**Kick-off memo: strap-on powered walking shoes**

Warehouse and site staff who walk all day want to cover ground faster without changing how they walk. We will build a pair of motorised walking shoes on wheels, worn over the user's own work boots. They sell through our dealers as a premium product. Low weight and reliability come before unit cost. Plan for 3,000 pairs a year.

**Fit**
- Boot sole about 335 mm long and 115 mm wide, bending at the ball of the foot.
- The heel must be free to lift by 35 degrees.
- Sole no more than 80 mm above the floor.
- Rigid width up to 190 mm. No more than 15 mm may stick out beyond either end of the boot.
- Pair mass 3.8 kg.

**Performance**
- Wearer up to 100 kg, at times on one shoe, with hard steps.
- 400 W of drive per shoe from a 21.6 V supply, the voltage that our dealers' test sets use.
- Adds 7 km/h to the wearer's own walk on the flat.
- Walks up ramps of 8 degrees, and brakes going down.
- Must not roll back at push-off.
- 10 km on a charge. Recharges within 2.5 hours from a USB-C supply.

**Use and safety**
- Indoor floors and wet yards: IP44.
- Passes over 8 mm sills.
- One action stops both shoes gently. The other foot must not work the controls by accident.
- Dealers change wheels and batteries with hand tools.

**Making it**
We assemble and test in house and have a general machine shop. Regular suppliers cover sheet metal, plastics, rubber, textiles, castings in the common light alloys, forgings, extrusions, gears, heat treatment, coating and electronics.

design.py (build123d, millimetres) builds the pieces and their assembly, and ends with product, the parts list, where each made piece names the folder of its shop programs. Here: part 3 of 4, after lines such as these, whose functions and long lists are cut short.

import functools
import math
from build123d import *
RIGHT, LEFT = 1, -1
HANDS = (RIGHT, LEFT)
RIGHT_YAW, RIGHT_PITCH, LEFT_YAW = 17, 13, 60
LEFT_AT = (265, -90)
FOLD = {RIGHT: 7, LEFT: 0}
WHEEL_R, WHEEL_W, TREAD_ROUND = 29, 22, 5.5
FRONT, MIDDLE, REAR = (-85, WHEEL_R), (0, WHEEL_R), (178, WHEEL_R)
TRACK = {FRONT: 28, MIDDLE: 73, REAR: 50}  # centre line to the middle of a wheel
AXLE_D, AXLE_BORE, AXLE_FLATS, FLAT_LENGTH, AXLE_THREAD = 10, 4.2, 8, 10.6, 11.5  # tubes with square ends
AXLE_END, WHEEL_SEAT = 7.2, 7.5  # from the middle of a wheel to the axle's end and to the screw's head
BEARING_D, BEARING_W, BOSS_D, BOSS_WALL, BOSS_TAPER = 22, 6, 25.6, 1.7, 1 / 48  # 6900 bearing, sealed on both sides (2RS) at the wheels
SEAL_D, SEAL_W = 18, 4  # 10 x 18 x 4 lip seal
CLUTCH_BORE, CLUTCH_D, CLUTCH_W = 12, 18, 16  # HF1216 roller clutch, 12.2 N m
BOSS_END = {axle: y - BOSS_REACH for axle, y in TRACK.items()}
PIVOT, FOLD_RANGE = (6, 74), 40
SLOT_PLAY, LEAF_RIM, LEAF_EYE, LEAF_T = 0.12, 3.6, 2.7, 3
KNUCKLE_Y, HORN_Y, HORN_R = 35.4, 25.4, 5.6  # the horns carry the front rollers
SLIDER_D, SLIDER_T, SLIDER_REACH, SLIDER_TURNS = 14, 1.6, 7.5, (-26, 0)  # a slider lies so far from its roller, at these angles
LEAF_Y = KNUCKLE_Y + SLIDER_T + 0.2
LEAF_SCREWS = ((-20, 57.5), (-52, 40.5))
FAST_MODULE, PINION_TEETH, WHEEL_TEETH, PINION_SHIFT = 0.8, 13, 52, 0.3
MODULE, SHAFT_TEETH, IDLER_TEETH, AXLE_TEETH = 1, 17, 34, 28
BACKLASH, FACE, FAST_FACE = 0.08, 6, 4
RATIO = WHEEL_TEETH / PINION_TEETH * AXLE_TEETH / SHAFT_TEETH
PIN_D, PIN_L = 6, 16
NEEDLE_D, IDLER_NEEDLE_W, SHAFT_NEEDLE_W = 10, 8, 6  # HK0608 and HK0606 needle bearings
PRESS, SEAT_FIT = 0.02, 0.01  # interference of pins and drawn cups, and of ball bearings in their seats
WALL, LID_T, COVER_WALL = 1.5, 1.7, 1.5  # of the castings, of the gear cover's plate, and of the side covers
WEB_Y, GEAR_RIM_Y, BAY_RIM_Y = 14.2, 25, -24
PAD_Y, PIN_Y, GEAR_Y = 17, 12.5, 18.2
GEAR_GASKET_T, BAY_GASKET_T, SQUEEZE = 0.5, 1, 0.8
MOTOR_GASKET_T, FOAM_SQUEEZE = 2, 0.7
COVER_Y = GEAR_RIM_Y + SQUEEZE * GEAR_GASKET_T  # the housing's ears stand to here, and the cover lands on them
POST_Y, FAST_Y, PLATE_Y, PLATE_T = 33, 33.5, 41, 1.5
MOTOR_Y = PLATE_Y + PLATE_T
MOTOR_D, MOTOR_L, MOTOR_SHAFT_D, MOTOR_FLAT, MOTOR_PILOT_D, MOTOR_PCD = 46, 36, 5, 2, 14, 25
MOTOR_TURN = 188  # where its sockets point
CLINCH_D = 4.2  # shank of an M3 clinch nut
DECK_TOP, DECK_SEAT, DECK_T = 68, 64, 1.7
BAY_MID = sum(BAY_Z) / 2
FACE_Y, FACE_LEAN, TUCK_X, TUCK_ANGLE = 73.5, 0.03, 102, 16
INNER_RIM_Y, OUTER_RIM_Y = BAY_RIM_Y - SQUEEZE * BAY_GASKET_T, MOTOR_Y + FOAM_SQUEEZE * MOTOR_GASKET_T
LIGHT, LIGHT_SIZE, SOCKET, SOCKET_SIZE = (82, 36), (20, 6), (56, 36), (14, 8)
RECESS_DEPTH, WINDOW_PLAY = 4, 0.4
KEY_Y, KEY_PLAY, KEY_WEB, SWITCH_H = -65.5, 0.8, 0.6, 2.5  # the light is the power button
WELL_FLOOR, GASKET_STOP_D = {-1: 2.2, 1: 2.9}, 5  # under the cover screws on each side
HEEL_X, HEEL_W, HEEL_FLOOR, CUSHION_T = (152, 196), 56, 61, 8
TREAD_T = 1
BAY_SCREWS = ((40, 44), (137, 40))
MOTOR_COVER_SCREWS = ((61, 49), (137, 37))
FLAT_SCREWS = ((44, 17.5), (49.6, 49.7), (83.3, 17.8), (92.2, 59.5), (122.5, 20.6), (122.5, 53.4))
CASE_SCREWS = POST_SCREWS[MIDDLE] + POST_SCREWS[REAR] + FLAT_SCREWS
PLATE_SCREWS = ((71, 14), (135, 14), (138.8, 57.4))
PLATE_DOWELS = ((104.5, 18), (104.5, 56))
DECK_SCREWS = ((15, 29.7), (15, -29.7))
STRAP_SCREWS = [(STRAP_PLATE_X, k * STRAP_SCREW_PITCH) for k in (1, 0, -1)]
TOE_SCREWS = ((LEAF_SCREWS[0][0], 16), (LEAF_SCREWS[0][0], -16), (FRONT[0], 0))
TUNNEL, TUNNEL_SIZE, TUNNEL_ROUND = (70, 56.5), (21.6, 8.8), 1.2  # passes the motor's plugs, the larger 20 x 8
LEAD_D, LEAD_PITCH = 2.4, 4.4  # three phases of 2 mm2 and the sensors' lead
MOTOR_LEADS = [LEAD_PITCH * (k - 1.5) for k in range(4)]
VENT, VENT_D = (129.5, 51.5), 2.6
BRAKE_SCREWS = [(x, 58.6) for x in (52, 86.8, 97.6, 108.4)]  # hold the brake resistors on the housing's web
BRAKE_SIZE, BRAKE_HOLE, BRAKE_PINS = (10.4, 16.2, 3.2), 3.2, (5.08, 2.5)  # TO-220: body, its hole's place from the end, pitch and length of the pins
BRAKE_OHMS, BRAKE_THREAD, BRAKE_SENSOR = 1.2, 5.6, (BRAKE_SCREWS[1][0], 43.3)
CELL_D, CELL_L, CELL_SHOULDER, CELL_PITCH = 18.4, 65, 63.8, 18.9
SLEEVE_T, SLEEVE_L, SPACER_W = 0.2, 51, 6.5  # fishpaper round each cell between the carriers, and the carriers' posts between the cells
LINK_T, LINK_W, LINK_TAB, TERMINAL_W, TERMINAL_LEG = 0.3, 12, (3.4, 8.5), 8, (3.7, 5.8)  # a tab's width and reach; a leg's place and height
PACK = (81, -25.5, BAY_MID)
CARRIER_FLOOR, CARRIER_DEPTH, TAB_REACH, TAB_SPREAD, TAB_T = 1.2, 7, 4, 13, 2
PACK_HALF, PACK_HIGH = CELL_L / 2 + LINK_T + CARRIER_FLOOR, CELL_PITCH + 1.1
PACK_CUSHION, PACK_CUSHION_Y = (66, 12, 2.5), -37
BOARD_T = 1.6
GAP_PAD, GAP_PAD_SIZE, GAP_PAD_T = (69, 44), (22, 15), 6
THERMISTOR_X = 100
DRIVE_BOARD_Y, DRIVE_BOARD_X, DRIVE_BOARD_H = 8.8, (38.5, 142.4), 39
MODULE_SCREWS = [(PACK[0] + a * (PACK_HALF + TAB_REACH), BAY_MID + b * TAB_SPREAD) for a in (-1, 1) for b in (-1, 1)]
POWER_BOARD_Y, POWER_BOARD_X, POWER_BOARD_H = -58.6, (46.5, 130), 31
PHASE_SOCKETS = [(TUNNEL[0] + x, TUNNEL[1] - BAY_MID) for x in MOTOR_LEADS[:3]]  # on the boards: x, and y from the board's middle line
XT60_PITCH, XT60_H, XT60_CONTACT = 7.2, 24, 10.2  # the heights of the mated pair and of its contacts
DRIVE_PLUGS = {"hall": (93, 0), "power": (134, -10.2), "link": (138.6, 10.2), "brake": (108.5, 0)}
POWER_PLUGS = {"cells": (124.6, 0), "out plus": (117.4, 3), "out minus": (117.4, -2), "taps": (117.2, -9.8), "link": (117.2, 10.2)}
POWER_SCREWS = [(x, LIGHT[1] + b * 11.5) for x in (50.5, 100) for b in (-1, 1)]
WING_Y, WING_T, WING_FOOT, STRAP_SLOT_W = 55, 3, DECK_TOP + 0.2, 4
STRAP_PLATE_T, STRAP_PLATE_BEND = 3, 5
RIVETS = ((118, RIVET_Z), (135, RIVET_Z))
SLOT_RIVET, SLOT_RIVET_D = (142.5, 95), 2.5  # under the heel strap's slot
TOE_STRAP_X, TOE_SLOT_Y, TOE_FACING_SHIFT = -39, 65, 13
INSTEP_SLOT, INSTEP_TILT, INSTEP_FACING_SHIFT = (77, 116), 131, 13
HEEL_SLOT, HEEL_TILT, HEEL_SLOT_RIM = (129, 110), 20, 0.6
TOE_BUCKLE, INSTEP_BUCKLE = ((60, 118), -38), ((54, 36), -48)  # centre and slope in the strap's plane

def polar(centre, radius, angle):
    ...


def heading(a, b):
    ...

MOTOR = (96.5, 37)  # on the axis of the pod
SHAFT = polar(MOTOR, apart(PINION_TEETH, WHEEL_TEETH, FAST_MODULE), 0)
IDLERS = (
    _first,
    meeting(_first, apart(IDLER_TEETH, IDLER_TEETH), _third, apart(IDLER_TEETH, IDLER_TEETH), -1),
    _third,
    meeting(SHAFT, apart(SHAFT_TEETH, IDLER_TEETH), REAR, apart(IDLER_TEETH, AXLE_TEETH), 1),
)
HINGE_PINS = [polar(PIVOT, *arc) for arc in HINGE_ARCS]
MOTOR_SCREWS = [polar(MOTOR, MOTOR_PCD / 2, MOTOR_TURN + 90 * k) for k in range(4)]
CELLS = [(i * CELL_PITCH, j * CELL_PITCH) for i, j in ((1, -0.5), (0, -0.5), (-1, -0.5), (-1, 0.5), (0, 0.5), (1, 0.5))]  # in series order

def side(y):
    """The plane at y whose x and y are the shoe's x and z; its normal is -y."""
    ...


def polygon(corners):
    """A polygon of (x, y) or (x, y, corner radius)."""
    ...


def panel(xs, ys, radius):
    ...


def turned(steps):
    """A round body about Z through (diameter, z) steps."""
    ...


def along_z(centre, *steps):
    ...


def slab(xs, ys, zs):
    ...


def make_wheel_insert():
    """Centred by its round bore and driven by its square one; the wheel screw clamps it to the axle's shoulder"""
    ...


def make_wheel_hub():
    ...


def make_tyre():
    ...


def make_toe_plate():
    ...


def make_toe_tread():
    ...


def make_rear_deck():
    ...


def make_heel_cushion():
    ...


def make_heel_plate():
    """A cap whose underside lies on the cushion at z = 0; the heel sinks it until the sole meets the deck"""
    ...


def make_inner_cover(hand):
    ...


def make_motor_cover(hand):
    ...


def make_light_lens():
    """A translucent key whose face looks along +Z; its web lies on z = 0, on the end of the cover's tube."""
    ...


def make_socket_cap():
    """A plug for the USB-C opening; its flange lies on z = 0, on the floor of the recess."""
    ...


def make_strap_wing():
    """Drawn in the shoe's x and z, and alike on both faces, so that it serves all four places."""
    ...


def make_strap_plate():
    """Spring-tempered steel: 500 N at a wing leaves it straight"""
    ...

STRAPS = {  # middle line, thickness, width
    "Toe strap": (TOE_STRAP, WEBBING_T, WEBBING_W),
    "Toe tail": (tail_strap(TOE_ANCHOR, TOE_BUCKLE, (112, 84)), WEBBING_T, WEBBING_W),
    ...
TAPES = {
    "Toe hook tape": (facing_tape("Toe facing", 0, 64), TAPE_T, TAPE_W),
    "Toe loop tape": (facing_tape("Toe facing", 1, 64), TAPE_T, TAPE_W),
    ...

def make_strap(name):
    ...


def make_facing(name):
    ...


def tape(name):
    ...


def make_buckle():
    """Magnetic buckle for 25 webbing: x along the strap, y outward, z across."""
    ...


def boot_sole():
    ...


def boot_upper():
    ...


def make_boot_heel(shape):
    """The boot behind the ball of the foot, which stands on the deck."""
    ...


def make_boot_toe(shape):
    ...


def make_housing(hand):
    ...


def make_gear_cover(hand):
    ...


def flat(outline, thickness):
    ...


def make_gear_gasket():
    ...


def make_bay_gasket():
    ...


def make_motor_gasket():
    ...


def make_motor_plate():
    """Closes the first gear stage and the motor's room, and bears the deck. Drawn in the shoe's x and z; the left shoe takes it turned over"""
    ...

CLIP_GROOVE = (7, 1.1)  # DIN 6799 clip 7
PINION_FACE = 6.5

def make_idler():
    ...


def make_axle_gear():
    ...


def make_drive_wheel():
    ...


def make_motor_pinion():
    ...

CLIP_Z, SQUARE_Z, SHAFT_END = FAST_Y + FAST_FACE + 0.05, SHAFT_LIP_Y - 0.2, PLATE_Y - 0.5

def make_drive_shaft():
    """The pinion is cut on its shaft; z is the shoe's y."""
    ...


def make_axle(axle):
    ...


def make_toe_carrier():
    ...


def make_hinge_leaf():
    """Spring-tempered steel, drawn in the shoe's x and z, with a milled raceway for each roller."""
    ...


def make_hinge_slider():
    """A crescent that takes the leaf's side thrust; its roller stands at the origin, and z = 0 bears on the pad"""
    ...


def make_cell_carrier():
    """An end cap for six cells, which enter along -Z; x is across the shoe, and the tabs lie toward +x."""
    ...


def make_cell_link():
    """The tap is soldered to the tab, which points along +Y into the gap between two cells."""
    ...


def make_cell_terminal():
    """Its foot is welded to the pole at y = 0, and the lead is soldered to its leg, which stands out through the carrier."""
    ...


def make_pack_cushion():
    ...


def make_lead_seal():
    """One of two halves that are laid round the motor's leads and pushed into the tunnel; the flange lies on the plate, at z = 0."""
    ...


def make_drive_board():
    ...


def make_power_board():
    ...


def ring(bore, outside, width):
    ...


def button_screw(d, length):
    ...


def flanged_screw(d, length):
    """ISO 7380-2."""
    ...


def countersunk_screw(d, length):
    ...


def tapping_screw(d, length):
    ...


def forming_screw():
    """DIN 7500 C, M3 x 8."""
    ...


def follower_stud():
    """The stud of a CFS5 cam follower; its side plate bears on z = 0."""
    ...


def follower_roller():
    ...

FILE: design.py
def clinch_nut():
    with BuildPart() as nut:
        add(turned([(CLINCH_D, -0.9), (CLINCH_D, 0), (6.3, 0), (6.3, 1.5)]))
        Cylinder(1.5, 4, mode=Mode.SUBTRACT)
    return nut.part


def dowel(d, length):
    return turned([(0.8 * d, 0), (d, 0.1 * d), (d, length - 0.1 * d), (0.8 * d, length)])


def rivet(d, grip):
    return turned([(0.2, -grip - 0.6 * d), (1.3 * d, -grip - 0.35 * d), (1.75 * d, -grip), (d, -grip), (d, 0), (1.75 * d, 0), (1.3 * d, 0.35 * d), (0.2, 0.6 * d)])


def e_clip():
    with BuildPart() as clip:
        add(ring(CLIP_GROOVE[0], 14, 0.9))
        add(slab((0, 8), (-3, 3), (0, 1)), mode=Mode.SUBTRACT)
    return clip.part


def cell():
    return turned([(17.6, 0), (CELL_D, 0.5), (CELL_D, CELL_SHOULDER - 0.5), (17.6, CELL_SHOULDER), (6.6, CELL_SHOULDER), (6.6, CELL_L)])


def cell_sleeve():
    return ring(CELL_D, CELL_D + 2 * SLEEVE_T, SLEEVE_L)


def thermistor():
    """A film sensor, wrapped on the +x side of a cell's sleeve."""
    with BuildPart() as film:
        add(ring(CELL_D + 2 * SLEEVE_T, CELL_D + 2 * SLEEVE_T + 1, 12))
        add(slab((0, CELL_D), (-2, 2), (0, 12)), mode=Mode.INTERSECT)
    return film.part


def brake_resistor():
    """Its insulated back lies on z = 0, its hole is at the origin, and its pins point along -X."""
    (width, length, thickness), (pitch, reach) = BRAKE_SIZE, BRAKE_PINS
    foot = BRAKE_HOLE - length
    with BuildPart() as resistor:
        add(slab((foot, BRAKE_HOLE), (-width / 2, width / 2), (0, thickness)))
        add([slab((foot - reach, foot), (s * pitch / 2 - 0.4, s * pitch / 2 + 0.4), (1.8, 2.4)) for s in (1, -1)])
        Cylinder(1.6, 3 * thickness, mode=Mode.SUBTRACT)
    return resistor.part


def brake_thermistor():
    return flat(panel((-4, 4), (-2, 2), 1), 0.5)


def lip_seal():
    with BuildPart() as seal:
        with BuildSketch(Plane.XZ):
            Polygon((AXLE_D / 2, 0.6), (6.2, 0.2), (6.4, 3), (8, 3), (8, 0), (SEAL_D / 2, 0), (SEAL_D / 2, SEAL_W), (5.5, SEAL_W), (AXLE_D / 2, 1.6), align=None)
        revolve(axis=Axis.Z)
    return seal.part


def gap_pad():
    return flat(panel(*[(-size / 2, size / 2) for size in GAP_PAD_SIZE], 1), GAP_PAD_T)


MOTOR_BASE = 6.5
MOTOR_NAME = "brushless outrunner motor 46 x 36, 21.6 V 400 W, 230 rpm/V, with Hall sensors, thermistor and sockets"
AXLE_BEARING_NAME = "BEARING 6900 with 2RS rubber seals on both sides"
FOLLOWER_NAME = "sealed miniature cam follower CFS5, roller 10 x 6, stud M5 with locking and sealing patch"
SOCKET_END, PLUGS = 30, {"phases": (4.2, 20, 8, 12), "sensors": (11, 10.6, 4.4, 6)}  # the plugs' height over the motor's face, width, thickness and length
MOTOR_THREADS = [{"male": False, "d": 3, "pitch": 0.5, "from": [*at, 0], "to": [*at, MOTOR_BASE]} for at in (polar((0, 0), MOTOR_PCD / 2, 90 * k) for k in range(4))]
FORMING_THREAD = [{"male": True, "d": 3, "pitch": -0.5, "from": [0, 0, 0], "to": [0, 0, -8]}]


def plug_nose(name, play=0):
    """Keyed by two bevelled corners; it enters along -X."""
    z, width, thickness, _ = PLUGS[name]
    w, t = (width + play) / 2 - 0.9, (thickness + play) / 2 - 0.9
    with BuildPart() as nose:
        extrude(Plane.YZ.offset(SOCKET_END) * polygon([(-w, z - t), (w, z - t), (w, z), (w - t, z + t), (t - w, z + t), (-w, z)]), 4.5, dir=(-1, 0, 0))
    return nose.part


def plug(name):
    z, width, thickness, length = PLUGS[name]
    with BuildPart() as body:
        extrude(Plane.YZ.offset(SOCKET_END) * panel((-width / 2, width / 2), (z - thickness / 2, z + thickness / 2), 1), length, dir=(1, 0, 0))
        add(plug_nose(name, 2 * PRESS))
    return body.part


def motor_stator():
    """Base, bearing tube and twelve wound teeth; z = 0 is the mounting face."""
    with BuildPart() as stator:
        add(turned([(MOTOR_PILOT_D - 0.02, -2), (MOTOR_PILOT_D - 0.02, 0), (MOTOR_D - 4, 0), (MOTOR_D, 2), (MOTOR_D, MOTOR_BASE), (14, MOTOR_BASE), (14, 10), (20, 10), (20, 30)]))
        with BuildSketch(Plane.XY.offset(10)):
            with PolarLocations(14, 12):
                Rectangle(9.6, 4.4)
        extrude(amount=20)
        # Sockets for the phases and the sensors
        add([slab((MOTOR_D / 2 - 4, SOCKET_END), (-10.2, 10.2), (0, MOTOR_BASE)), slab((MOTOR_D / 2 + 1.2, SOCKET_END), (-10.2, 10.2), (0, 13.4))])
        add([plug_nose(name) for name in PLUGS], mode=Mode.SUBTRACT)
        Cylinder(MOTOR_SHAFT_D / 2 + 0.03, 80, mode=Mode.SUBTRACT)
        add([along_z(polar((0, 0), MOTOR_PCD / 2, 90 * k), (3, 0), (3, MOTOR_BASE)) for k in range(4)], mode=Mode.SUBTRACT)
    return stator.part


def motor_rotor():
    """Shaft and bell with fourteen magnets."""
    with BuildPart() as rotor:
        add(turned([(MOTOR_D, MOTOR_BASE + 0.7), (MOTOR_D, MOTOR_L - 2), (MOTOR_D - 5, MOTOR_L)]))
        add(turned([(MOTOR_D - 3.4, MOTOR_BASE), (MOTOR_D - 3.4, MOTOR_L - 4), (MOTOR_D - 8, MOTOR_L - 2.5)]), mode=Mode.SUBTRACT)
        with BuildSketch(Plane.XY.offset(10)):
            with PolarLocations(20.4, 14):
                Rectangle(2, 7)
        extrude(amount=20)
        add(turned([(MOTOR_SHAFT_D - 0.6, FAST_Y - 0.7 - MOTOR_Y), (MOTOR_SHAFT_D, FAST_Y - 0.4 - MOTOR_Y), (MOTOR_SHAFT_D, 30.1), (9, 30.1), (9, MOTOR_L - 1)]))
        add(slab((MOTOR_FLAT, MOTOR_SHAFT_D), (-MOTOR_SHAFT_D, MOTOR_SHAFT_D), (-20, FAST_Y - 0.7 + PINION_FACE - MOTOR_Y)), mode=Mode.SUBTRACT)
    return rotor.part


# ---- Where everything sits
SHOE = {RIGHT: Rot(0, 0, RIGHT_YAW) * Pos(0, 0, WHEEL_R) * Rot(0, RIGHT_PITCH, 0) * Pos(-REAR[0], 0, -WHEEL_R), LEFT: Pos(*LEFT_AT) * Rot(0, 0, LEFT_YAW)}
TOE = {h: SHOE[h] * Pos(PIVOT[0], 0, PIVOT[1]) * Rot(0, FOLD[h], 0) * Pos(-PIVOT[0], 0, -PIVOT[1]) for h in HANDS}
SIDE_NAME = {RIGHT: "right", LEFT: "left"}
AXLE_NAME = {FRONT: "front", MIDDLE: "middle", REAR: "rear"}
DRIVEN = (MIDDLE, REAR)


def meshed(centre, teeth, spin, other, other_teeth):
    """The angle at which the other gear's first tooth stands when the two mesh."""
    line = heading(centre, other)
    return line + 180 + 180 / other_teeth - (spin - line) * teeth / other_teeth


SPIN = {FRONT: 0, SHAFT: 90}
TEETH = {MIDDLE: AXLE_TEETH, REAR: AXLE_TEETH, SHAFT: SHAFT_TEETH, **dict.fromkeys(IDLERS, IDLER_TEETH)}
for chain in ((SHAFT, *IDLERS[2::-1], MIDDLE), (SHAFT, IDLERS[3], REAR)):
    for driver, driven in zip(chain, chain[1:]):
        SPIN[driven] = meshed(driver, TEETH[driver], SPIN[driver], driven, TEETH[driven])
SPIN[MOTOR] = meshed(SHAFT, WHEEL_TEETH, SPIN[SHAFT], MOTOR, PINION_TEETH)

def placed(hand):
    """Each piece's copies in one shoe, as (link, place)."""
    shoe, toe = SHOE[hand], TOE[hand]

    def across(at, y, way=1, spin=0, frame=shoe):
        """On the axis across the shoe through at, with +Z toward the motor's side (1) or the light's (-1)."""
        return frame * Pos(at[0], hand * y, at[1]) * Rot(0, -spin, 0) * Rot(-90 * hand * way, 0, 0)

    def upright(low, thickness, frame=shoe):
        """For a flat piece that is drawn in x and z and lies from y = low to low + thickness."""
        return frame * side(max(hand * low, hand * (low + thickness))).location

    def in_strap(at, tilt, shift=0, frame=shoe):
        (x, z), (up_x, up_z) = polar(at, shift, tilt - 90), polar((0, 0), 1, tilt)
        return frame * Plane((x, 0, z), x_dir=(0, hand, 0), z_dir=Vector(0, hand, 0).cross(Vector(up_x, 0, up_z))).location

    def on_axles(y, axles=TRACK, way=1, turning=True):
        return [(f"{AXLE_NAME[a]} axle" if turning else "toe" if a == FRONT else "body", across(a, s * y(a), s * way, SPIN[a], toe if a == FRONT else shoe)) for a in axles for s in (-1, 1)]

    body, on_toe = (lambda *places: [("body", p) for p in places]), (lambda *places: [("toe", p) for p in places])
    pack = shoe * Pos(PACK[0], hand * PACK[1], PACK[2])
    at_end = lambda s, reach: pack * Plane((s * reach, 0, 0), x_dir=(0, hand, 0), z_dir=(-s, 0, 0)).location
    on_cells = lambda s, a, b, out: pack * Plane((s * CELL_L / 2, hand * (a[0] + b[0]) / 2, (a[1] + b[1]) / 2), x_dir=Vector(out).cross(Vector(s, 0, 0)), z_dir=(s, 0, 0)).location
    cells = [pack * Pos(0, hand * y, z) * Rot(0, 90 * (-1) ** (k + 1), 0) * Pos(0, 0, -CELL_L / 2) for k, (y, z) in enumerate(CELLS)]
    followers = [across(at, s * KNUCKLE_Y, s) for s in (-1, 1) for at in HINGE_PINS]
    toe_strap, instep_strap = in_strap((TOE_STRAP_X, 0), 90, frame=toe), in_strap(INSTEP_SLOT, INSTEP_TILT)
    toe_facing, instep_facing = in_strap((TOE_STRAP_X, 0), 90, TOE_FACING_SHIFT, toe), in_strap(INSTEP_SLOT, INSTEP_TILT, INSTEP_FACING_SHIFT)
    heel = in_strap(HEEL_SLOT, HEEL_TILT)
    stator = across(MOTOR, MOTOR_Y, 1, MOTOR_TURN)
    motor = across(MOTOR, MOTOR_Y, 1, SPIN[MOTOR])
    name = SIDE_NAME[hand]
    return {
        f"Housing {name}": body(shoe),
        f"Gear cover {name}": body(shoe),
        f"Inner cover {name}": body(shoe),
        f"Motor cover {name}": body(shoe),
        "Boot sole": body(shoe),
        "Boot upper": body(shoe),
        "Boot toe sole": on_toe(toe),
        "Boot toe cap": on_toe(toe),
        "Gear gasket": body(upright((GEAR_RIM_Y + COVER_Y - GEAR_GASKET_T) / 2, GEAR_GASKET_T)),
        "Bay gasket": body(upright((BAY_RIM_Y + INNER_RIM_Y - BAY_GASKET_T) / 2, BAY_GASKET_T)),
        "Motor gasket": body(upright(MOTOR_Y, MOTOR_GASKET_T)),
        "Case screw": body(*[across(at, COVER_Y + LID_T) for at in FLAT_SCREWS]),
        "Post screw": body(*[across(at, POST_Y) for at in CASE_SCREWS if at not in FLAT_SCREWS]),
        "Gear pin": body(*[across(at, PIN_Y - 0.4) for at in IDLERS]),
        "Idler": [(f"idler {k + 1}", across(at, GEAR_Y, 1, SPIN[at])) for k, at in enumerate(IDLERS)],
        "Idler bearing": [(f"idler {k + 1}", across(at, GEAR_Y - (IDLER_NEEDLE_W - FACE) / 2)) for k, at in enumerate(IDLERS)],
        "Drive shaft": [("drive shaft", across(SHAFT, 0, 1, SPIN[SHAFT]))],
        "Drive wheel": [("drive shaft", across(SHAFT, FAST_Y, 1, SPIN[SHAFT]))],
        "Drive clip": [("drive shaft", across(SHAFT, CLIP_Z + 0.02, 1, SPIN[SHAFT] + 180))],
        "Needle bearing": body(across(SHAFT, PAD_Y - SHAFT_NEEDLE_W)),
        "Shaft bearing outer": body(across(SHAFT, COVER_Y)),
        "Shaft bearing inner": [("drive shaft", across(SHAFT, COVER_Y))],
        "Motor plate": body(upright(PLATE_Y, PLATE_T)),
        "Plate nut": body(across(MOTOR_COVER_SCREWS[1], PLATE_Y, -1)),
        "Plate dowel": body(*[across(at, MOTOR_Y - 8.1) for at in PLATE_DOWELS]),
        "Plate screw": body(*[across(at, MOTOR_Y) for at in PLATE_SCREWS]),
        "Motor screw": body(*[across(at, PLATE_Y, -1) for at in MOTOR_SCREWS]),
        "Motor stator": body(stator),
        "Phase plug": body(stator),
        "Sensor plug": body(stator),
        "Motor rotor": [("rotor", motor)],
        "Motor pinion": [("rotor", across(MOTOR, FAST_Y - 0.7, 1, SPIN[MOTOR]))],
        "Lead seal": body(*[across(TUNNEL, MOTOR_Y, 1, turn) for turn in (0, 180)]),
        "Vent membrane": body(across(VENT, WEB_Y, -1)),
        "Front axle": [("front axle", across(FRONT, 0, frame=toe))],
        "Middle axle": [("middle axle", across(MIDDLE, 0, 1, SPIN[MIDDLE]))],
        "Rear axle": [("rear axle", across(REAR, 0, 1, SPIN[REAR]))],
        "Axle gear": [(f"{AXLE_NAME[a]} axle", across(a, GEAR_Y, 1, SPIN[a])) for a in DRIVEN],
        "Axle bearing outer": on_axles(lambda a: BOSS_END[a] - BEARING_W, turning=False),
        "Axle bearing inner": on_axles(lambda a: BOSS_END[a] - BEARING_W),
        "Lip seal": on_axles(lambda a: BOSS_END[a] - BEARING_W - SEAL_W - 0.2, DRIVEN, turning=False),
        "Wheel insert": on_axles(TRACK.get),
        "Wheel hub": on_axles(TRACK.get),
        "Tyre": on_axles(TRACK.get),
        "Wheel screw": on_axles(lambda a: TRACK[a] + WHEEL_SEAT),
        "Roller clutch": on_toe(across(FRONT, -CLUTCH_W / 2, frame=toe)),
        "Toe carrier": on_toe(toe),
        "Toe plate": on_toe(toe),
        "Toe tread": on_toe(toe * Pos(0, 0, DECK_TOP - TREAD_T)),
        "Toe screw": on_toe(*[toe * Pos(*at, DECK_TOP - TREAD_T) for at in TOE_SCREWS]),
        "Hinge leaf": on_toe(upright(-LEAF_Y - LEAF_T, LEAF_T, toe), upright(LEAF_Y, LEAF_T, toe)),
        "Leaf screw": on_toe(*[across(at, s * (LEAF_Y + LEAF_T), s, frame=toe) for s in (-1, 1) for at in LEAF_SCREWS]),
        "Hinge slider": body(*[across(at, s * KNUCKLE_Y, s, turn) for s in (-1, 1) for at, turn in zip(HINGE_PINS, SLIDER_TURNS)]),
        "Hinge stud": body(*followers),
        "Hinge roller": [(f"roller {k + 1}", place) for k, place in enumerate(followers)],
        "Rear deck": body(shoe),
        "Deck screw": body(*[shoe * Pos(x, hand * y, DECK_TOP) for x, y in DECK_SCREWS]),
        "Heel cushion": body(shoe * Pos(0, 0, HEEL_FLOOR)),
        "Heel plate": body(shoe * Pos(0, 0, HEEL_FLOOR + CUSHION_T)),
        "Cover screw": body(*[across(at, INNER_RIM_Y - WELL_FLOOR[-1], -1) for at in BAY_SCREWS]),
        "Pod front screw": body(across(MOTOR_COVER_SCREWS[0], OUTER_RIM_Y + WELL_FLOOR[1])),
        "Pod screw": body(across(MOTOR_COVER_SCREWS[1], OUTER_RIM_Y + WELL_FLOOR[1])),
        "Light lens": body(across(LIGHT, KEY_Y, -1)),
        "Socket cap": body(across(SOCKET, -FACE_Y + RECESS_DEPTH, -1)),
        "Cell": body(*cells),
        "Cell ring": body(*[place * Pos(0, 0, CELL_SHOULDER) for place in cells]),
        "Cell sleeve": body(*[place * Pos(0, 0, (CELL_L - SLEEVE_L) / 2) for place in cells]),
        "Cell link": body(*[on_cells((-1) ** (k + 1), a, b, (0, -hand, 0) if a[0] == b[0] else (0, 0, a[1])) for k, (a, b) in enumerate(zip(CELLS, CELLS[1:]))]),
        "Cell terminal": body(*[pack * Plane((CELL_L / 2, hand * y, z), x_dir=(0, 0, -z), z_dir=(0, -z, 0)).location for y, z in (CELLS[0], CELLS[-1])]),
        "Cell thermistor": body(pack * Plane((THERMISTOR_X - PACK[0], hand * CELLS[2][0], CELLS[2][1]), x_dir=(0, -hand, 0), z_dir=(-1, 0, 0)).location),
        "Pack cushion": body(*[shoe * Plane((PACK[0], hand * PACK_CUSHION_Y, PACK[2] + s * (PACK_HIGH - 0.05)), x_dir=(1, 0, 0), z_dir=(0, 0, s)).location for s in (-1, 1)]),
        "Cell carrier": body(at_end(-1, PACK_HALF), at_end(1, PACK_HALF)),
        "Module screw": body(*[across(at, DRIVE_BOARD_Y - BOARD_T - TAB_T, -1) for at in MODULE_SCREWS]),
        "Drive board": body(across((0, BAY_MID), DRIVE_BOARD_Y, -1)),
        "Gap pad": body(across(GAP_PAD, WEB_Y, -1)),
        "Brake resistor": body(*[across(at, WEB_Y, -1, 90) for at in BRAKE_SCREWS]),
        "Brake screw": body(*[across(at, WEB_Y - BRAKE_SIZE[2], -1) for at in BRAKE_SCREWS]),
        "Brake thermistor": body(across(BRAKE_SENSOR, WEB_Y, -1)),
        "Power board": body(across((0, LIGHT[1]), POWER_BOARD_Y + BOARD_T, -1)),
        "Board screw": body(*[across(at, POWER_BOARD_Y + BOARD_T) for at in POWER_SCREWS]),
        "Strap plate": body(shoe),
        "Strap screw": body(*[shoe * Pos(*at, DECK_TOP) for at in STRAP_SCREWS]),
        "Strap wing": body(*[shoe * side(hand * s * (WING_Y + WING_T / 2)).location for s in (-1, 1)]),
        "Wing rivet": body(*[across(at, s * (WING_Y + WING_T), s) for s in (-1, 1) for at in RIVETS]),
        "Slot rivet": body(*[across(SLOT_RIVET, s * (WING_Y + WING_T), s) for s in (-1, 1)]),
        "Toe strap": on_toe(toe_strap),
        "Toe tail": on_toe(toe_strap),
        "Toe facing": on_toe(toe_facing),
        "Toe hook tape": on_toe(toe_facing),
        "Toe loop tape": on_toe(toe_facing),
        "Instep strap": body(instep_strap),
        "Instep tail": body(instep_strap),
        "Instep facing": body(instep_facing),
        "Instep hook tape": body(instep_facing),
        "Instep loop tape": body(instep_facing),
        "Heel strap": body(heel),
        "Heel hook tape": body(heel),
        "Heel loop tape": body(heel),
        "Buckle": on_toe(toe_strap * Pos(*TOE_BUCKLE[0]) * Rot(0, 0, TOE_BUCKLE[1])) + body(instep_strap * Pos(*INSTEP_BUCKLE[0]) * Rot(0, 0, INSTEP_BUCKLE[1])),
    }


PLACED = {hand: placed(hand) for hand in HANDS}


def copies(name, shape):
    """The copies of a piece: the right shoe's first, then the left one's."""
    return [place * shape for hand in HANDS for _, place in PLACED[hand].get(name, ())]


def named(hand, name, *picks):
    """The names of a piece's copies in one shoe."""
    if name not in PLACED[hand]:
        return [f"{name} {SIDE_NAME[hand]}-1"]
    count = len(PLACED[hand][name])
    before = 0 if hand == RIGHT else len(PLACED[RIGHT].get(name, ()))
    return [f"{name}-{before + k + 1}" for k in picks or range(count)]


def point(hand, x, y, z, frame=SHOE):
    return [round(v, 3) for v in (frame[hand] * Pos(x, hand * y, z)).position]


def way(hand, x, y, z, frame=SHOE):
    return [round(v, 6) for v in (frame[hand] * Pos(x, hand * y, z)).position - frame[hand].position]


def link(hand, name):
    return "rear bodies" if name == "body" else f"{SIDE_NAME[hand]} {name}"


def bodies():
    out = {"rear bodies": []}
    for hand in HANDS:
        for name, places in PLACED[hand].items():
            for (on, _), copy in zip(places, named(hand, name)):
                out.setdefault(link(hand, on), []).append(copy)
    return out


def joins(hand):
    n = functools.partial(named, hand)
    each = lambda a, b, how: [[p, q, how] for p, q in zip(a, b * len(a) if len(b) == 1 else b)]
    housing_, cover_, carrier_ = n("Housing"), n("Gear cover"), n("Toe carrier")
    axles = [copy for name in ("Front axle", "Middle axle", "Rear axle") for copy in n(name) * 2]
    cells = n("Cell")
    return [
        *each(n("Gear pin"), housing_, "press"), *each(n("Idler bearing"), n("Idler"), "press"), *each(n("Plate dowel"), cover_, "press"),
        *each(n("Needle bearing"), housing_, "press"), *each(n("Shaft bearing outer"), cover_, "press"),
        *each(n("Shaft bearing inner"), n("Drive shaft"), "press"), *each(n("Motor pinion"), n("Motor rotor"), "glue"),
        *each(n("Axle bearing outer"), carrier_ * 2 + (housing_ + cover_) * 2, "press"), *each(n("Axle bearing inner"), axles, "press"),
        *each(n("Lip seal"), (housing_ + cover_) * 2, "press"), *each(n("Roller clutch"), carrier_, "press"), *each(n("Hinge slider"), housing_ * 2 + cover_ * 2, "press"),
        *each(n("Axle gear"), n("Middle axle") + n("Rear axle"), "glue"), *each(n("Lead seal"), cover_, "press"), *each(n("Socket cap"), n("Inner cover"), "press"),
        *each(n("Plate nut"), n("Motor plate"), "press"), *each(n("Phase plug") + n("Sensor plug"), n("Motor stator"), "press"), *each(n("Motor gasket"), n("Motor plate"), "glue"),
        *each(n("Wheel hub"), n("Wheel insert"), "overmould"), *each(n("Tyre"), n("Wheel hub"), "overmould"),
        *each(n("Light lens"), n("Inner cover"), "press"), *each(n("Toe tread"), n("Toe plate"), "glue"), *each(n("Vent membrane"), housing_, "glue"),
        *each(n("Cell thermistor"), n("Cell sleeve", 2), "glue"), *each(n("Cell ring"), cells, "glue"), *each(n("Cell sleeve"), cells, "glue"), *each(n("Brake thermistor"), housing_, "glue"),
        # The corner cells are glued into both carriers, the middle ones by their minus ends
        *[[copy, cap, "glue"] for k, copy in enumerate(cells) for end, cap in enumerate(n("Cell carrier")) if CELLS[k][0] or end != k % 2],
        *[[copy, cap, "glue"] for copy in n("Pack cushion") for cap in n("Cell carrier")],
        *each(n("Heel cushion"), n("Rear deck"), "glue"), *each(n("Heel plate"), n("Heel cushion"), "glue"), *each(n("Gap pad"), housing_, "glue"),
        *each(n("Cell link"), cells[:-1], "weld"), *each(n("Cell link"), cells[1:], "weld"), *each(n("Cell terminal"), [cells[0], cells[-1]], "weld"),
        *each(n("Toe facing") + n("Toe loop tape"), n("Toe strap"), "sew"), *each(n("Instep facing") + n("Instep loop tape"), n("Instep strap"), "sew"),
        *each(n("Toe hook tape") + n("Instep hook tape"), n("Toe facing") + n("Instep facing"), "sew"), *each(n("Heel hook tape") + n("Heel loop tape"), n("Heel strap"), "sew"),
        # Each strap is bar tacked to itself in a loop round a bar of the toe plate or a wing; the other ends of the long ones close by their tapes
        *each(n("Toe strap") + n("Toe tail"), n("Toe plate"), "sew"), *each(n("Instep strap") + n("Instep tail"), n("Strap wing"), "sew"), *each(n("Heel strap"), n("Strap wing", 0), "sew"),
        *each(n("Toe tail") + n("Instep tail"), n("Buckle"), "clamp"),  # the buckles' ladder locks hold the setting
    ]


def joints(hand):
    """Positive wheel angles roll the shoe forward; a positive toe angle folds the toe up."""
    def hinge(name, moves, at, y, on="body", frame=SHOE, sense=-1, **more):
        return {"name": link(hand, name), "type": "hinge", "on": link(hand, on), "moves": link(hand, moves), "at": point(hand, at[0], y, at[1], frame), "axis": way(hand, 0, sense * hand, 0), **more}

    return [
        hinge("toe hinge", "toe", PIVOT, 0, sense=1, range=[-FOLD[hand], FOLD_RANGE - FOLD[hand]], holds_by="load"),  # the foot folds it
        *[hinge(f"roller {k + 1}", f"roller {k + 1}", at, s * (LEAF_Y + LEAF_T / 2)) for k, (s, at) in enumerate((s, at) for s in (-1, 1) for at in HINGE_PINS)],
        hinge("front wheels", "front axle", FRONT, 0, "toe", TOE),
        hinge("middle wheels", "middle axle", MIDDLE, 0),
        hinge("rear wheels", "rear axle", REAR, 0),
        *[hinge(f"idler {k + 1}", f"idler {k + 1}", at, GEAR_Y + FACE / 2) for k, at in enumerate(IDLERS)],
        hinge("drive shaft", "drive shaft", SHAFT, GEAR_Y + FACE / 2),
        hinge("motor", "rotor", MOTOR, MOTOR_Y + MOTOR_L / 2),
    ]


def couples(hand):
    n = functools.partial(named, hand)
    idlers = [(f"idler {k + 1}", copy, IDLER_TEETH) for k, copy in enumerate(n("Idler"))]
    train = [("middle wheels", *n("Axle gear", 0), AXLE_TEETH), *idlers[:3], ("drive shaft", *n("Drive shaft"), SHAFT_TEETH), idlers[3], ("rear wheels", *n("Axle gear", 1), AXLE_TEETH)]
    pairs = [*zip(train, train[1:]), (("drive shaft", *n("Drive wheel"), WHEEL_TEETH), ("motor", *n("Motor pinion"), PINION_TEETH))]
    return [{"follows": link(hand, b[0]), "drive": link(hand, a[0]), "ratio": -a[2] / b[2], "between": [b[1], a[1]]} for a, b in pairs]


TOE_LINK_WAY = 145  # it slides on from ahead and above, with a horn between each pair of its bars


def order(hand):
    n = functools.partial(named, hand)
    name = SIDE_NAME[hand]
    outer, inner, above, ahead, behind = (0, 1, 0), (0, -1, 0), (0, 0, 1), (-1, 0, 0), (1, 0, 0)

    def put(what, towards=None, travel=30, frame=SHOE):
        return {"put": what, **({"from": way(hand, *towards, frame), "travel": travel} if towards else {})}

    def group(title, steps, towards, travel, frame=SHOE):
        return [{"group": f"{name} {title}", "steps": steps}, put([f"@{name} {title}"], towards, travel, frame)]

    def radial(at):
        x, z = polar((0, 0), 1, SPIN[at])
        return x, 0, z

    def bearing(k, towards, frame=SHOE):
        return put(n("Axle bearing outer", k) + n("Axle bearing inner", k), towards, 40, frame)

    def dropped(what, towards, first):
        return {"put": what, "path": [[first * v for v in way(hand, *towards)], [20 * v for v in way(hand, *outer)]]}

    steps = [put(n("Housing"), above if hand == LEFT else None, 80), put(n("Gear pin"), outer, 20), put(n("Needle bearing"), outer, 20), put(n("Lip seal", 0, 2), inner, 20), bearing(2, inner), bearing(4, inner)]
    for k, axle in enumerate(DRIVEN):
        title = f"{AXLE_NAME[axle]} axle"
        steps += group(title, [put(n(title.capitalize())), put(n("Axle gear", k), outer, 80)], outer, 120)
    for k in range(len(IDLERS)):
        steps += group(f"idler {k + 1} with its bearing", [put(n("Idler", k)), put(n("Idler bearing", k), outer, 12)], outer, 20)
    # The drive shaft is pressed home on the bench, while a sleeve backs the bearing's inner ring; the cover then carries it into mesh and into its needle bearing
    cover = [put(n("Gear cover")), put(n("Shaft bearing outer") + n("Shaft bearing inner"), inner, 12), put(n("Drive shaft"), inner, 25), put(n("Plate dowel"), outer, 12)]
    steps += [put(n("Gear gasket"), outer, 60), *group("gear cover", cover, outer, 70)]
    steps += [put(n("Case screw") + n("Post screw"), outer, 45), put(n("Lip seal", 1, 3), outer, 40), bearing(3, outer), bearing(5, outer)]
    steps += [put(n("Drive wheel"), outer, 20), dropped(n("Drive clip"), radial(SHAFT), 11)]
    motor = [put(n("Motor stator") + n("Motor rotor")), put(n("Motor pinion"), inner, 12), *group("plate", [put(n("Motor plate")), put(n("Plate nut"), inner, 5)], inner, 20), put(n("Motor screw"), inner, 15)]
    steps += [*group("motor unit", motor, outer, 30), put(n("Plate screw"), outer, 15), put(n("Gap pad") + n("Vent membrane") + n("Brake thermistor"), inner, 50)]
    steps += [put(n("Brake resistor"), inner, 50), put(n("Brake screw"), inner, 50), put(n("Drive board"), inner, 50)]
    # The drive board's leads come through the tunnel with their plugs on; the seal is laid round them afterwards
    x, z = polar((0, 0), 1, MOTOR_TURN)
    steps += [*group("seal", [put(n("Lead seal", 0)), put(n("Lead seal", 1), (0, 0, hand), 8)], outer, 15), put(n("Phase plug") + n("Sensor plug"), (x, 0, z), 8), put(n("Motor gasket"), outer, 45)]
    pack = [put(n("Cell", 0)), *[put(n("Cell", k), ahead, 70) for k in range(1, len(CELLS))], *[put(n("Cell sleeve", k), ahead, 70) for k in range(len(CELLS))],
            put(n("Cell ring", 0, 2, 4), ahead, 10), put(n("Cell ring", 1, 3, 5), behind, 10),
            put(n("Cell link", 0, 2, 4), ahead, 10), put(n("Cell link", 1, 3) + n("Cell terminal"), behind, 10), put(n("Cell carrier", 0), ahead, 15), put(n("Cell carrier", 1), behind, 15),
            put(n("Cell thermistor"), inner, 10), put(n("Pack cushion", 0), (0, 0, -1), 10), put(n("Pack cushion", 1), above, 10)]
    steps += [*group("battery", pack, inner, 50), put(n("Module screw"), inner, 70), put(n("Bay gasket"), inner, 50)]
    steps += group("inner cover", [put(n("Inner cover")), put(n("Light lens"), outer, 50), put(n("Power board"), outer, 40), put(n("Board screw"), outer, 40), put(n("Socket cap"), inner, 10)], inner, 50)
    steps += [put(n("Cover screw"), inner, 60), put(n("Motor cover"), outer, 60), put(n("Pod front screw") + n("Pod screw"), outer, 45)]
    toe_link = [put(n("Toe carrier")), put(n("Roller clutch"), outer, 30, TOE), put(n("Front axle"), outer, 60, TOE), bearing(0, inner, TOE), bearing(1, outer, TOE)]
    for k, towards in enumerate((inner, outer)):
        toe_link += [put(n("Hinge leaf", k), towards, 10, TOE), put(n("Leaf screw", 2 * k, 2 * k + 1), towards, 15, TOE)]
    x, z = polar((0, 0), 1, TOE_LINK_WAY)
    steps += [put(n("Hinge slider", 0, 1), inner, 10), put(n("Hinge slider", 2, 3), outer, 10), *group("toe link", toe_link, (x, 0, z), 90, TOE)]
    steps += [put(n("Hinge stud", k) + n("Hinge roller", k), towards, 20) for k, towards in enumerate((inner, inner, outer, outer))]
    for k, towards in enumerate((inner, outer) * 3):
        wheel = [put(n("Wheel insert", k)), put(n("Wheel hub", k), towards), {"put": n("Tyre", k), "in_place": "poured"}]
        steps += [*group(f"wheel {k + 1}", wheel, towards, 30), put(n("Wheel screw", k), towards, 20)]
    steps += [put(n("Toe plate"), above, 30, TOE), put(n("Toe screw"), above, 15, TOE), put(n("Toe tread"), above, 10, TOE)]
    steps += [put(n("Rear deck"), above, 40), put(n("Deck screw"), above, 15), put(n("Heel cushion"), above, 15), put(n("Heel plate"), above, 10)]
    harness = [put(n("Strap plate"))]
    for k, towards in enumerate((inner, outer)):
        harness += [put(n("Strap wing", k), towards, 10), put(n("Wing rivet", 2 * k, 2 * k + 1) + n("Slot rivet", k), towards, 12)]
    steps += [*group("wings", harness, above, 30), put(n("Strap screw"), above, 15)]
    boot = [put(n("Boot sole") + n("Boot upper")), put(n("Boot toe sole") + n("Boot toe cap"), ahead, 70, TOE)]
    steps += [*group("boot", boot, above, 80), put(n("Buckle"), outer, 40)]
    return steps + [{"put": n(strap), "in_place": "threaded"} for strap in (*STRAPS, *TAPES)]


VOLTS, WATTS, RPM_A_VOLT, GEAR_EFFICIENCY = 21.6, 400, 230, 0.92
TORQUE_AN_AMP = 60 / (2 * math.pi * RPM_A_VOLT) * RATIO * GEAR_EFFICIENCY  # N m at the wheels
RATED_AMPS, PEAK_AMPS, PACK_AMPS = 21, 40, 25  # in the motor, and the most that the controller draws from the cells
WEARER = 981  # newtons; one shoe carries the whole 100 kg
STRIDE = [((FOLD[RIGHT], 240), (FOLD_RANGE, 720)), ((FOLD[RIGHT], 960), (0, 780)), ((FOLD_RANGE, 1440), (0, 1080)), ((FOLD[RIGHT], 1500), (0, 1800))]  # toe fold and wheel angle, right and left


def stride(hand, fold, roll):
    return {link(hand, "toe hinge"): fold - FOLD[hand], link(hand, "middle wheels"): roll, link(hand, "front wheels"): roll}


def cables(hand):
    """Leads to the power board have a service loop, so that its cover comes off far enough to unplug them."""
    def lead(d, colour, *through):
        return {"d": d, "finish": f"{colour} rubber", "through": [["rear bodies", point(hand, *at), way(hand, *towards)] for at, towards in through]}

    def drive(name, above, pin=0, aside=0):
        x, y = DRIVE_PLUGS[name]
        return x + aside, DRIVE_BOARD_Y - BOARD_T - above, BAY_MID + hand * (y + pin)

    def power(name, above=0, pin=0):
        x, y = POWER_PLUGS[name]
        return (x, POWER_BOARD_Y + BOARD_T + above, LIGHT[1] + hand * (y + pin)), inward

    def from_motor(name, aside, k):
        """Out of a plug, round the cover's screw well, and down the tunnel."""
        height, _, _, length = PLUGS[name]
        x, z = polar(polar(MOTOR, SOCKET_END + length, MOTOR_TURN), aside, MOTOR_TURN - 90)
        over, end, (out_x, out_z) = MOTOR_Y + 9 + 2.7 * k, TUNNEL[0] + MOTOR_LEADS[k], polar((0, 0), 1, MOTOR_TURN)
        return [((x, MOTOR_Y + height, z), (out_x, 0, out_z)), ((46 - 2.6 * min(k, 2), over - 1, 46), up), ((55, over, TUNNEL[1]), back),
                *[((end, y, TUNNEL[1]), inward) for y in (MOTOR_Y + 1.5, WEB_Y - 1)]]

    def terminal(k):
        y, z = CELLS[k]
        return (PACK[0] + CELL_L / 2 + TERMINAL_LEG[1], PACK[1] + y, PACK[2] + z - math.copysign(TERMINAL_LEG[0], z)), back

    def tab(k):
        """The solder tab of a link, and the way out of its window."""
        (a, b), end, reach = CELLS[k:k + 2], (-1) ** (k + 1), LINK_TAB[1] - 2
        y, z = (a[0] - reach, 0) if a[0] == b[0] else ((a[0] + b[0]) / 2, a[1] + math.copysign(reach, a[1]))
        return (PACK[0] + end * (CELL_L / 2 + LINK_T), PACK[1] + y, PACK[2] + z), (end, 0, 0)

    def service_loop(x, y, s):
        """A bow toward the top (1) or the floor (-1) of the bay."""
        return [((x, y, BAY_MID + s * 10), (0, 0, s)), ((x, y - 7.5, BAY_MID + s * 17.5), inward), ((x, y - 15, BAY_MID + s * 9), (0, 0, -s))]

    inward, outward, ahead, back, up, down = (0, -1, 0), (0, 1, 0), (-1, 0, 0), (1, 0, 0), (0, 0, 1), (0, 0, -1)
    leads = [lead(LEAD_D, colour, *from_motor("phases", 6 - 6 * k, k), ((at[0], DRIVE_BOARD_Y, BAY_MID + at[1]), inward)) for k, (colour, at) in enumerate(zip(("yellow", "green", "blue"), PHASE_SOCKETS))]
    notch, gap = TUNNEL[0] + MOTOR_LEADS[-1], DRIVE_BOARD_Y - BOARD_T - 3
    leads.append(lead(LEAD_D, "grey", *from_motor("sensors", 0, 3), ((notch, gap + 4.2, TUNNEL[1] + 1), inward), ((notch + 1, gap, TUNNEL[1] - 4), down),
                      (drive("hall", 3.4, aside=-7), back), (drive("hall", 3.4), back)))
    # The brake resistors in series, and their thermistor; the leads lie flat behind the drive board, under the gap pad
    lane, under = DRIVE_BOARD_Y + 0.8, GAP_PAD[1] - GAP_PAD_SIZE[1] / 2 - 1.5
    leg = lambda k, s: (BRAKE_SCREWS[k][0] + s * BRAKE_PINS[0] / 2, WEB_Y - 2.1, BRAKE_SCREWS[k][1] + BRAKE_HOLE - BRAKE_SIZE[1] - BRAKE_PINS[1] + 0.3)
    pole = lambda k: [((x, lane, BAY_MID + hand * (2 * k - 3)), back) for x in (92, DRIVE_PLUGS["brake"][0] - 4)]
    leads += [lead(1.2, "red", (leg(0, -1), down), ((58, lane, under - 1.5), back), ((81, lane, under - 1.5), back), *pole(0)),
              lead(1.2, "red", (leg(0, 1), down), ((60, lane, under), back), ((78, lane, under), back), (leg(1, -1), up)),
              *[lead(1.2, "red", (leg(k, 1), back), (leg(k + 1, -1), back)) for k in (1, 2)],
              lead(1.2, "black", (leg(3, 1), down), ((102, WEB_Y - 2.1, 26), ahead), ((90, WEB_Y - 2.1, 26), ahead), ((85, lane + 1.6, 34), up), *pole(1))]
    leads += [lead(0.5, "black", ((BRAKE_SENSOR[0] - 3, WEB_Y - 0.3, BRAKE_SENSOR[1] + k - 2.5), ahead), ((81.5, lane + 2, BAY_MID + hand * (2 * k - 3)), inward), *pole(k)) for k in (2, 3)]
    # Cells to power board, and power board to drive board
    for colour, k, s in (("red", -1, 1), ("black", 0, -1)):
        leads.append(lead(LEAD_D, colour, terminal(k), *service_loop(POWER_PLUGS["cells"][0] - 0.6, -10, s), *[power("cells", h, s * XT60_PITCH / 2) for h in (XT60_H, XT60_CONTACT)]))
    for colour, name, s in (("red", "out plus", -1), ("black", "out minus", 1)):
        contact, start = (drive("power", h, aside=s * XT60_PITCH / 2) for h in (XT60_CONTACT, XT60_H))
        leads.append(lead(LEAD_D, colour, (contact, inward), (start, inward), ((125 + s, -27 + 1.3 * s, start[2] - hand * 3), ahead), *service_loop(118 + 1.3 * s, -32, hand), power(name)))
    leads.append(lead(1.6, "grey", (drive("link", 4), inward), *service_loop(138, -18, hand)[1:2], ((129.6, -31, BAY_MID), (0, 0, -hand)), ((129.6, -38, BAY_MID - hand * 14), inward),
                      ((129.6, -46, BAY_MID), (0, 0, hand)), ((123, -47, BAY_MID + hand * 11), ahead), power("link", 4)))
    # Taps of the five links, and the thermistor; those from the front run past the carriers, along the bay's walls
    front, rear, corner = PACK[0] - PACK_HALF - 1.8, PACK[0] + PACK_HALF + 1.8, (PACK[1] - PACK_HIGH - CELL_PITCH / 2 + 1, PACK[2] - PACK_HIGH + 1)
    slack = lambda pin: [((rear + 0.3, -24 + pin, BAY_MID - hand * 8), (0, 0, -hand)), ((rear + 0.3, -38, BAY_MID - hand * (14 + pin)), inward), power("taps", 4, pin)]
    for k, pin in ((0, 1), (4, -3)):
        (_, y, z), _ = start = tab(k)
        lane = PACK[2] + math.copysign(PACK_HIGH + 0.8, z - PACK[2])
        leads.append(lead(0.8, "white", start, ((front, y, (z + lane) / 2), (0, 0, lane - z)), ((front + 2.5, y, lane), back), ((rear - 2, y, lane), back), *slack(pin)))
    along = lambda by: [((rear - 2, corner[0] + by, corner[1] - by), back), ((rear + 2, corner[0] + 8, corner[1] + 1 - by), outward)]
    leads.append(lead(0.8, "white", tab(2), ((front, corner[0] + 1, PACK[2] - 5), down), ((front, corner[0], corner[1] + 3), down), ((front + 3, *corner), back), *along(0), *slack(-1)))
    leads += [lead(0.8, "white", tab(k), *slack(pin)) for k, pin in ((1, 0), (3, -2))]
    for pin, by in ((2, -0.7), (3, 0.7)):
        film = THERMISTOR_X, PACK[1] + CELLS[2][0] - CELL_D / 2 - SLEEVE_T - 0.4, PACK[2] + CELLS[2][1] - by / 2
        leads.append(lead(0.5, "black", (film, back), ((THERMISTOR_X + 3, film[1], film[2] - 4), down), ((THERMISTOR_X + 6, corner[0] + by, corner[1] - by), back), *along(by), *slack(pin)))
    return leads


if __name__ == "__main__":
    assembly = Compound(children=[
        *copies("Housing right", make_housing(RIGHT)),  # Housing right
        *copies("Gear cover right", make_gear_cover(RIGHT)),  # Gear cover right
        *copies("Inner cover right", make_inner_cover(RIGHT)),  # Inner cover right
        *copies("Motor cover right", make_motor_cover(RIGHT)),  # Motor cover right
        *copies("Housing left", make_housing(LEFT)),  # Housing left
        *copies("Gear cover left", make_gear_cover(LEFT)),  # Gear cover left
        *copies("Inner cover left", make_inner_cover(LEFT)),  # Inner cover left
        *copies("Motor cover left", make_motor_cover(LEFT)),  # Motor cover left
        *copies("Rear deck", make_rear_deck()),  # Rear deck
        *copies("Heel cushion", make_heel_cushion()),  # Heel cushion
        *copies("Heel plate", make_heel_plate()),  # Heel plate
        *copies("Toe plate", make_toe_plate()),  # Toe plate
        *copies("Toe tread", make_toe_tread()),  # Toe tread
        *copies("Toe carrier", make_toe_carrier()),  # Toe carrier
        *copies("Hinge leaf", make_hinge_leaf()),  # Hinge leaf
        *copies("Hinge slider", make_hinge_slider()),  # Hinge slider
        *copies("Wheel hub", make_wheel_hub()),  # Wheel hub
        *copies("Wheel insert", make_wheel_insert()),  # Wheel insert
        *copies("Tyre", make_tyre()),  # Tyre
        *copies("Front axle", make_axle(FRONT)),  # Front axle
        *copies("Middle axle", make_axle(MIDDLE)),  # Middle axle
        *copies("Rear axle", make_axle(REAR)),  # Rear axle
        *copies("Axle gear", make_axle_gear()),  # Axle gear
        *copies("Idler", make_idler()),  # Idler
        *copies("Drive shaft", make_drive_shaft()),  # Drive shaft
        *copies("Drive wheel", make_drive_wheel()),  # Drive wheel
        *copies("Motor pinion", make_motor_pinion()),  # Motor pinion
        *copies("Motor plate", make_motor_plate()),  # Motor plate
        *copies("Gear gasket", make_gear_gasket()),  # Gear gasket
        *copies("Bay gasket", make_bay_gasket()),  # Bay gasket
        *copies("Motor gasket", make_motor_gasket()),  # Motor gasket
        *copies("Lead seal", make_lead_seal()),  # Lead seal
        *copies("Light lens", make_light_lens()),  # Light lens
        *copies("Socket cap", make_socket_cap()),  # Socket cap
        *copies("Cell carrier", make_cell_carrier()),  # Cell carrier
        *copies("Cell link", make_cell_link()),  # Cell link
        *copies("Cell terminal", make_cell_terminal()),  # Cell terminal
        *copies("Pack cushion", make_pack_cushion()),  # Pack cushion
        *copies("Drive board", make_drive_board()),  # Drive board
        *copies("Power board", make_power_board()),  # Power board
        *copies("Strap plate", make_strap_plate()),  # Strap plate
        *copies("Strap wing", make_strap_wing()),  # Strap wing
        *copies("Toe strap", make_strap("Toe strap")),  # Toe strap
        *copies("Toe tail", make_strap("Toe tail")),  # Toe tail
        *copies("Toe facing", make_facing("Toe facing")),  # Toe facing

        *copies("Instep strap", make_strap("Instep strap")),  # Instep strap
        *copies("Instep tail", make_strap("Instep tail")),  # Instep tail
        *copies("Instep facing", make_facing("Instep facing")),  # Instep facing
        *copies("Heel strap", make_strap("Heel strap")),  # Heel strap
        *copies("Toe hook tape", tape("Toe hook tape")),  # Toe hook tape
        *copies("Toe loop tape", tape("Toe loop tape")),  # Toe loop tape
        *copies("Instep hook tape", tape("Instep hook tape")),  # Instep hook tape
        *copies("Instep loop tape", tape("Instep loop tape")),  # Instep loop tape
        *copies("Heel hook tape", tape("Heel hook tape")),  # Heel hook tape
        *copies("Heel loop tape", tape("Heel loop tape")),  # Heel loop tape
        *copies("Buckle", make_buckle()),  # Buckle
        *copies("Motor stator", motor_stator()),  # Motor stator
        *copies("Motor rotor", motor_rotor()),  # Motor rotor
        *copies("Phase plug", plug("phases")),  # Phase plug
        *copies("Sensor plug", plug("sensors")),  # Sensor plug
        *copies("Cell", cell()),  # Cell
        *copies("Cell ring", ring(10, 17.6, 0.3)),  # Cell ring
        *copies("Cell sleeve", cell_sleeve()),  # Cell sleeve
        *copies("Brake resistor", brake_resistor()),  # Brake resistor
        *copies("Brake thermistor", brake_thermistor()),  # Brake thermistor
        *copies("Vent membrane", turned([(6.6, 0), (6.6, 0.3)])),  # Vent membrane
        *copies("Gap pad", gap_pad()),  # Gap pad
        *copies("Axle bearing outer", ring(14.3, BEARING_D, BEARING_W)),  # Axle bearing outer
        *copies("Axle bearing inner", ring(AXLE_D, 13.8, BEARING_W)),  # Axle bearing inner
        *copies("Shaft bearing outer", ring(14.3, BEARING_D, BEARING_W)),  # Shaft bearing outer
        *copies("Shaft bearing inner", ring(AXLE_D, 13.8, BEARING_W)),  # Shaft bearing inner
        *copies("Needle bearing", ring(PIN_D + 0.03, NEEDLE_D, SHAFT_NEEDLE_W)),  # Needle bearing
        *copies("Roller clutch", ring(CLUTCH_BORE + 0.03, CLUTCH_D, CLUTCH_W)),  # Roller clutch
        *copies("Lip seal", lip_seal()),  # Lip seal
        *copies("Cell thermistor", thermistor()),  # Cell thermistor
        *copies("Idler bearing", ring(PIN_D + 0.03, NEEDLE_D, IDLER_NEEDLE_W)),  # Idler bearing
        *copies("Gear pin", dowel(PIN_D, PIN_L)),  # Gear pin
        *copies("Plate dowel", dowel(3, 8)),  # Plate dowel
        *copies("Drive clip", e_clip()),  # Drive clip
        *copies("Plate nut", clinch_nut()),  # Plate nut
        *copies("Hinge stud", follower_stud()),  # Hinge stud
        *copies("Hinge roller", follower_roller()),  # Hinge roller
        *copies("Wheel screw", flanged_screw(5, 10)),  # Wheel screw
        *copies("Leaf screw", flanged_screw(4, 10)),  # Leaf screw
        *copies("Case screw", button_screw(3, 8)),  # Case screw
        *copies("Post screw", button_screw(3, 14)),  # Post screw
        *copies("Cover screw", button_screw(3, 10)),  # Cover screw
        *copies("Pod front screw", button_screw(3, 12)),  # Pod front screw
        *copies("Pod screw", button_screw(3, 8)),  # Pod screw
        *copies("Plate screw", button_screw(3, 8)),  # Plate screw
        *copies("Motor screw", button_screw(3, 8)),  # Motor screw
        *copies("Brake screw", button_screw(3, 8)),  # Brake screw
        *copies("Strap screw", countersunk_screw(3, 8)),  # Strap screw
        *copies("Deck screw", countersunk_screw(4, 10)),  # Deck screw
        *copies("Toe screw", countersunk_screw(4, 8)),  # Toe screw
        *copies("Module screw", forming_screw()),  # Module screw
        *copies("Board screw", tapping_screw(2.2, 6.5)),  # Board screw
        *copies("Wing rivet", rivet(4, WING_T + STRAP_PLATE_T)),  # Wing rivet
        *copies("Slot rivet", rivet(SLOT_RIVET_D, WING_T)),  # Slot rivet
        *copies("Boot sole", make_boot_heel(boot_sole)),  # Boot sole
        *copies("Boot upper", make_boot_heel(boot_upper)),  # Boot upper
        *copies("Boot toe sole", make_boot_toe(boot_sole)),  # Boot toe sole
        *copies("Boot toe cap", make_boot_toe(boot_upper)),  # Boot toe cap
    ])

    product = {
        "name": "Powered walking shoes, a pair",
        "yearly": 3000,
        "pieces": {
            "Housing right": {"folder": "housing_right", "material": "aluminium A380", "finish": "#303338 paint"},
            "Gear cover right": {"folder": "gear_cover_right", "material": "aluminium A380", "finish": "#303338 paint"},
            "Inner cover right": {"folder": "inner_cover_right", "material": "PC-ABS V0", "finish": "#1c1e22 plastic"},
            "Motor cover right": {"folder": "motor_cover_right", "material": "PC-ABS", "finish": "#1c1e22 plastic"},
            "Housing left": {"folder": "housing_left", "material": "aluminium A380", "finish": "#303338 paint"},
            "Gear cover left": {"folder": "gear_cover_left", "material": "aluminium A380", "finish": "#303338 paint"},
            "Inner cover left": {"folder": "inner_cover_left", "material": "PC-ABS V0", "finish": "#1c1e22 plastic"},
            "Motor cover left": {"folder": "motor_cover_left", "material": "PC-ABS", "finish": "#1c1e22 plastic"},
            "Rear deck": {"folder": "rear_deck", "material": "PA6-GF30", "finish": "#26292e plastic"},
            "Heel cushion": {"folder": "heel_cushion", "material": "foam", "finish": "black foam"},
            "Heel plate": {"folder": "heel_plate", "material": "PA6-GF30", "finish": "#1c1e22 plastic"},
            "Toe plate": {"folder": "toe_plate", "material": "PA6-GF30", "finish": "#26292e plastic"},
            "Toe tread": {"folder": "toe_tread", "material": "rubber EPDM", "finish": "black rubber"},
            "Toe carrier": {"folder": "toe_carrier", "material": "aluminium A380", "finish": "#303338 paint"},
            "Hinge leaf": {"folder": "hinge_leaf", "material": "alloy steel 42CrMo4", "finish": "blackened steel"},
            "Hinge slider": {"folder": "hinge_slider", "material": "acetal (POM)", "finish": "black plastic"},
            "Wheel hub": {"folder": "wheel_hub", "material": "PA6-GF30", "finish": "#1c1e22 plastic"},
            "Wheel insert": {"folder": "wheel_insert", "material": "aluminium 6061-T6", "finish": "aluminium"},
            "Tyre": {"folder": "tyre", "material": "TPU", "finish": "black rubber"},
            "Front axle": {"folder": "front_axle", "material": "alloy steel 42CrMo4", "finish": "steel"},
            "Middle axle": {"folder": "middle_axle", "material": "alloy steel 42CrMo4", "finish": "steel"},
            "Rear axle": {"folder": "rear_axle", "material": "alloy steel 42CrMo4", "finish": "steel"},
            "Axle gear": {"folder": "axle_gear", "material": "case-hardening steel 16MnCr5", "finish": "steel"},
            "Idler": {"folder": "idler", "material": "case-hardening steel 16MnCr5", "finish": "steel"},
            "Drive shaft": {"folder": "drive_shaft", "material": "case-hardening steel 16MnCr5", "finish": "steel"},
            "Drive wheel": {"folder": "drive_wheel", "material": "case-hardening steel 16MnCr5", "finish": "steel"},
            "Motor pinion": {"folder": "motor_pinion", "material": "case-hardening steel 16MnCr5", "finish": "steel"},
            "Motor plate": {"folder": "motor_plate", "material": "aluminium 5052-H32", "finish": "aluminium"},
            "Gear gasket": {"folder": "gear_gasket", "material": "rubber NBR", "finish": "black rubber"},
            "Bay gasket": {"folder": "bay_gasket", "material": "silicone", "finish": "black rubber"},
            "Motor gasket": {"folder": "motor_gasket", "material": "foam", "finish": "black foam"},
            "Lead seal": {"folder": "lead_seal", "material": "silicone", "finish": "black rubber"},
            "Light lens": {"folder": "light_lens", "material": "silicone", "finish": "#bcd4ff plastic"},
            "Socket cap": {"folder": "socket_cap", "material": "TPU", "finish": "black rubber"},
            "Cell carrier": {"folder": "cell_carrier", "material": "PC-ABS V0", "finish": "black plastic"},
            "Cell link": {"folder": "cell_link", "material": "steel DC01", "finish": "nickel"},
            "Cell terminal": {"folder": "cell_terminal", "material": "steel DC01", "finish": "nickel"},
            "Pack cushion": {"folder": "pack_cushion", "material": "foam", "finish": "black foam"},
            "Drive board": {"folder": "drive_board", "material": "FR4", "finish": "green plastic"},
            "Power board": {"folder": "power_board", "material": "FR4", "finish": "green plastic"},
            "Strap plate": {"folder": "strap_plate", "material": "alloy steel 42CrMo4", "finish": "blackened steel"},
            "Strap wing": {"folder": "strap_wing", "material": "PA6", "finish": "#1c1e22 plastic"},
            "Toe strap": {"folder": "toe_strap", "material": "fabric", "finish": "#17181b fabric"},
            "Toe tail": {"folder": "toe_tail", "material": "fabric", "finish": "#17181b fabric"},
            "Toe facing": {"folder": "toe_facing", "material": "fabric", "finish": "#2a2c30 fabric"},
            "Instep strap": {"folder": "instep_strap", "material": "fabric", "finish": "#17181b fabric"},
            "Instep tail": {"folder": "instep_tail", "material": "fabric", "finish": "#17181b fabric"},
            "Instep facing": {"folder": "instep_facing", "material": "fabric", "finish": "#2a2c30 fabric"},
            "Heel strap": {"folder": "heel_strap", "material": "fabric", "finish": "#17181b fabric"},
            **{name: {"bought": f"sew-on hook-and-loop fastener, 25 wide, {name.split()[0].lower()} length", "material": "fabric", "finish": "#17181b fabric"} for name in TAPES},
            "Buckle": {"bought": "magnetic buckle for 25 mm webbing", "material": "PA6", "finish": "black plastic", "grams": 8},
            "Motor stator": {"bought": MOTOR_NAME, "material": "steel", "finish": "copper", "grams": 125, "threads": MOTOR_THREADS},
            "Motor rotor": {"bought": MOTOR_NAME, "material": "steel", "finish": "blackened steel", "grams": 75},
            "Phase plug": {"bought": "three-pole keyed plug MR60, 30 A, 60 A peak", "material": "PA6", "finish": "yellow plastic", "grams": 3.5},
            "Sensor plug": {"bought": "six-pole keyed plug JST GH", "material": "PA6", "finish": "white plastic", "grams": 0.3},
            "Cell": {"bought": "lithium-ion cell 18650, 3.6 V 3 Ah 30 A, sleeved nickel-plated steel can", "material": "steel DC01", "finish": "nickel", "grams": 45},
            "Cell ring": {"bought": "self-adhesive fishpaper insulating washer, 18 across", "material": "card", "finish": "#4f7a63 paint"},
            "Cell sleeve": {"bought": "self-adhesive fishpaper insulating sleeve for an 18650 cell, 0.2 thick", "material": "card", "finish": "#4f7a63 paint"},
            "Brake resistor": {"bought": f"thick-film power resistor TO-220, {BRAKE_OHMS} ohm 50 W, insulated back, bedded in thermal paste", "material": "PPS-GF40", "finish": "black plastic", "grams": 2},
            "Brake thermistor": {"bought": "self-adhesive film thermistor NTC 10k, 125 C", "material": "PET", "finish": "#c98a2b plastic", "grams": 0.1},
            "Vent membrane": {"bought": "self-adhesive waterproof vent membrane on a polyester backing, 6.6 across", "material": "PET", "finish": "white plastic"},
            "Gap pad": {"bought": "self-adhesive thermal gap pad, 6 mm", "material": "silicone", "finish": "grey rubber"},
            "Axle bearing outer": {"bought": AXLE_BEARING_NAME, "material": "bearing steel 100Cr6", "finish": "steel", "grams": 7},
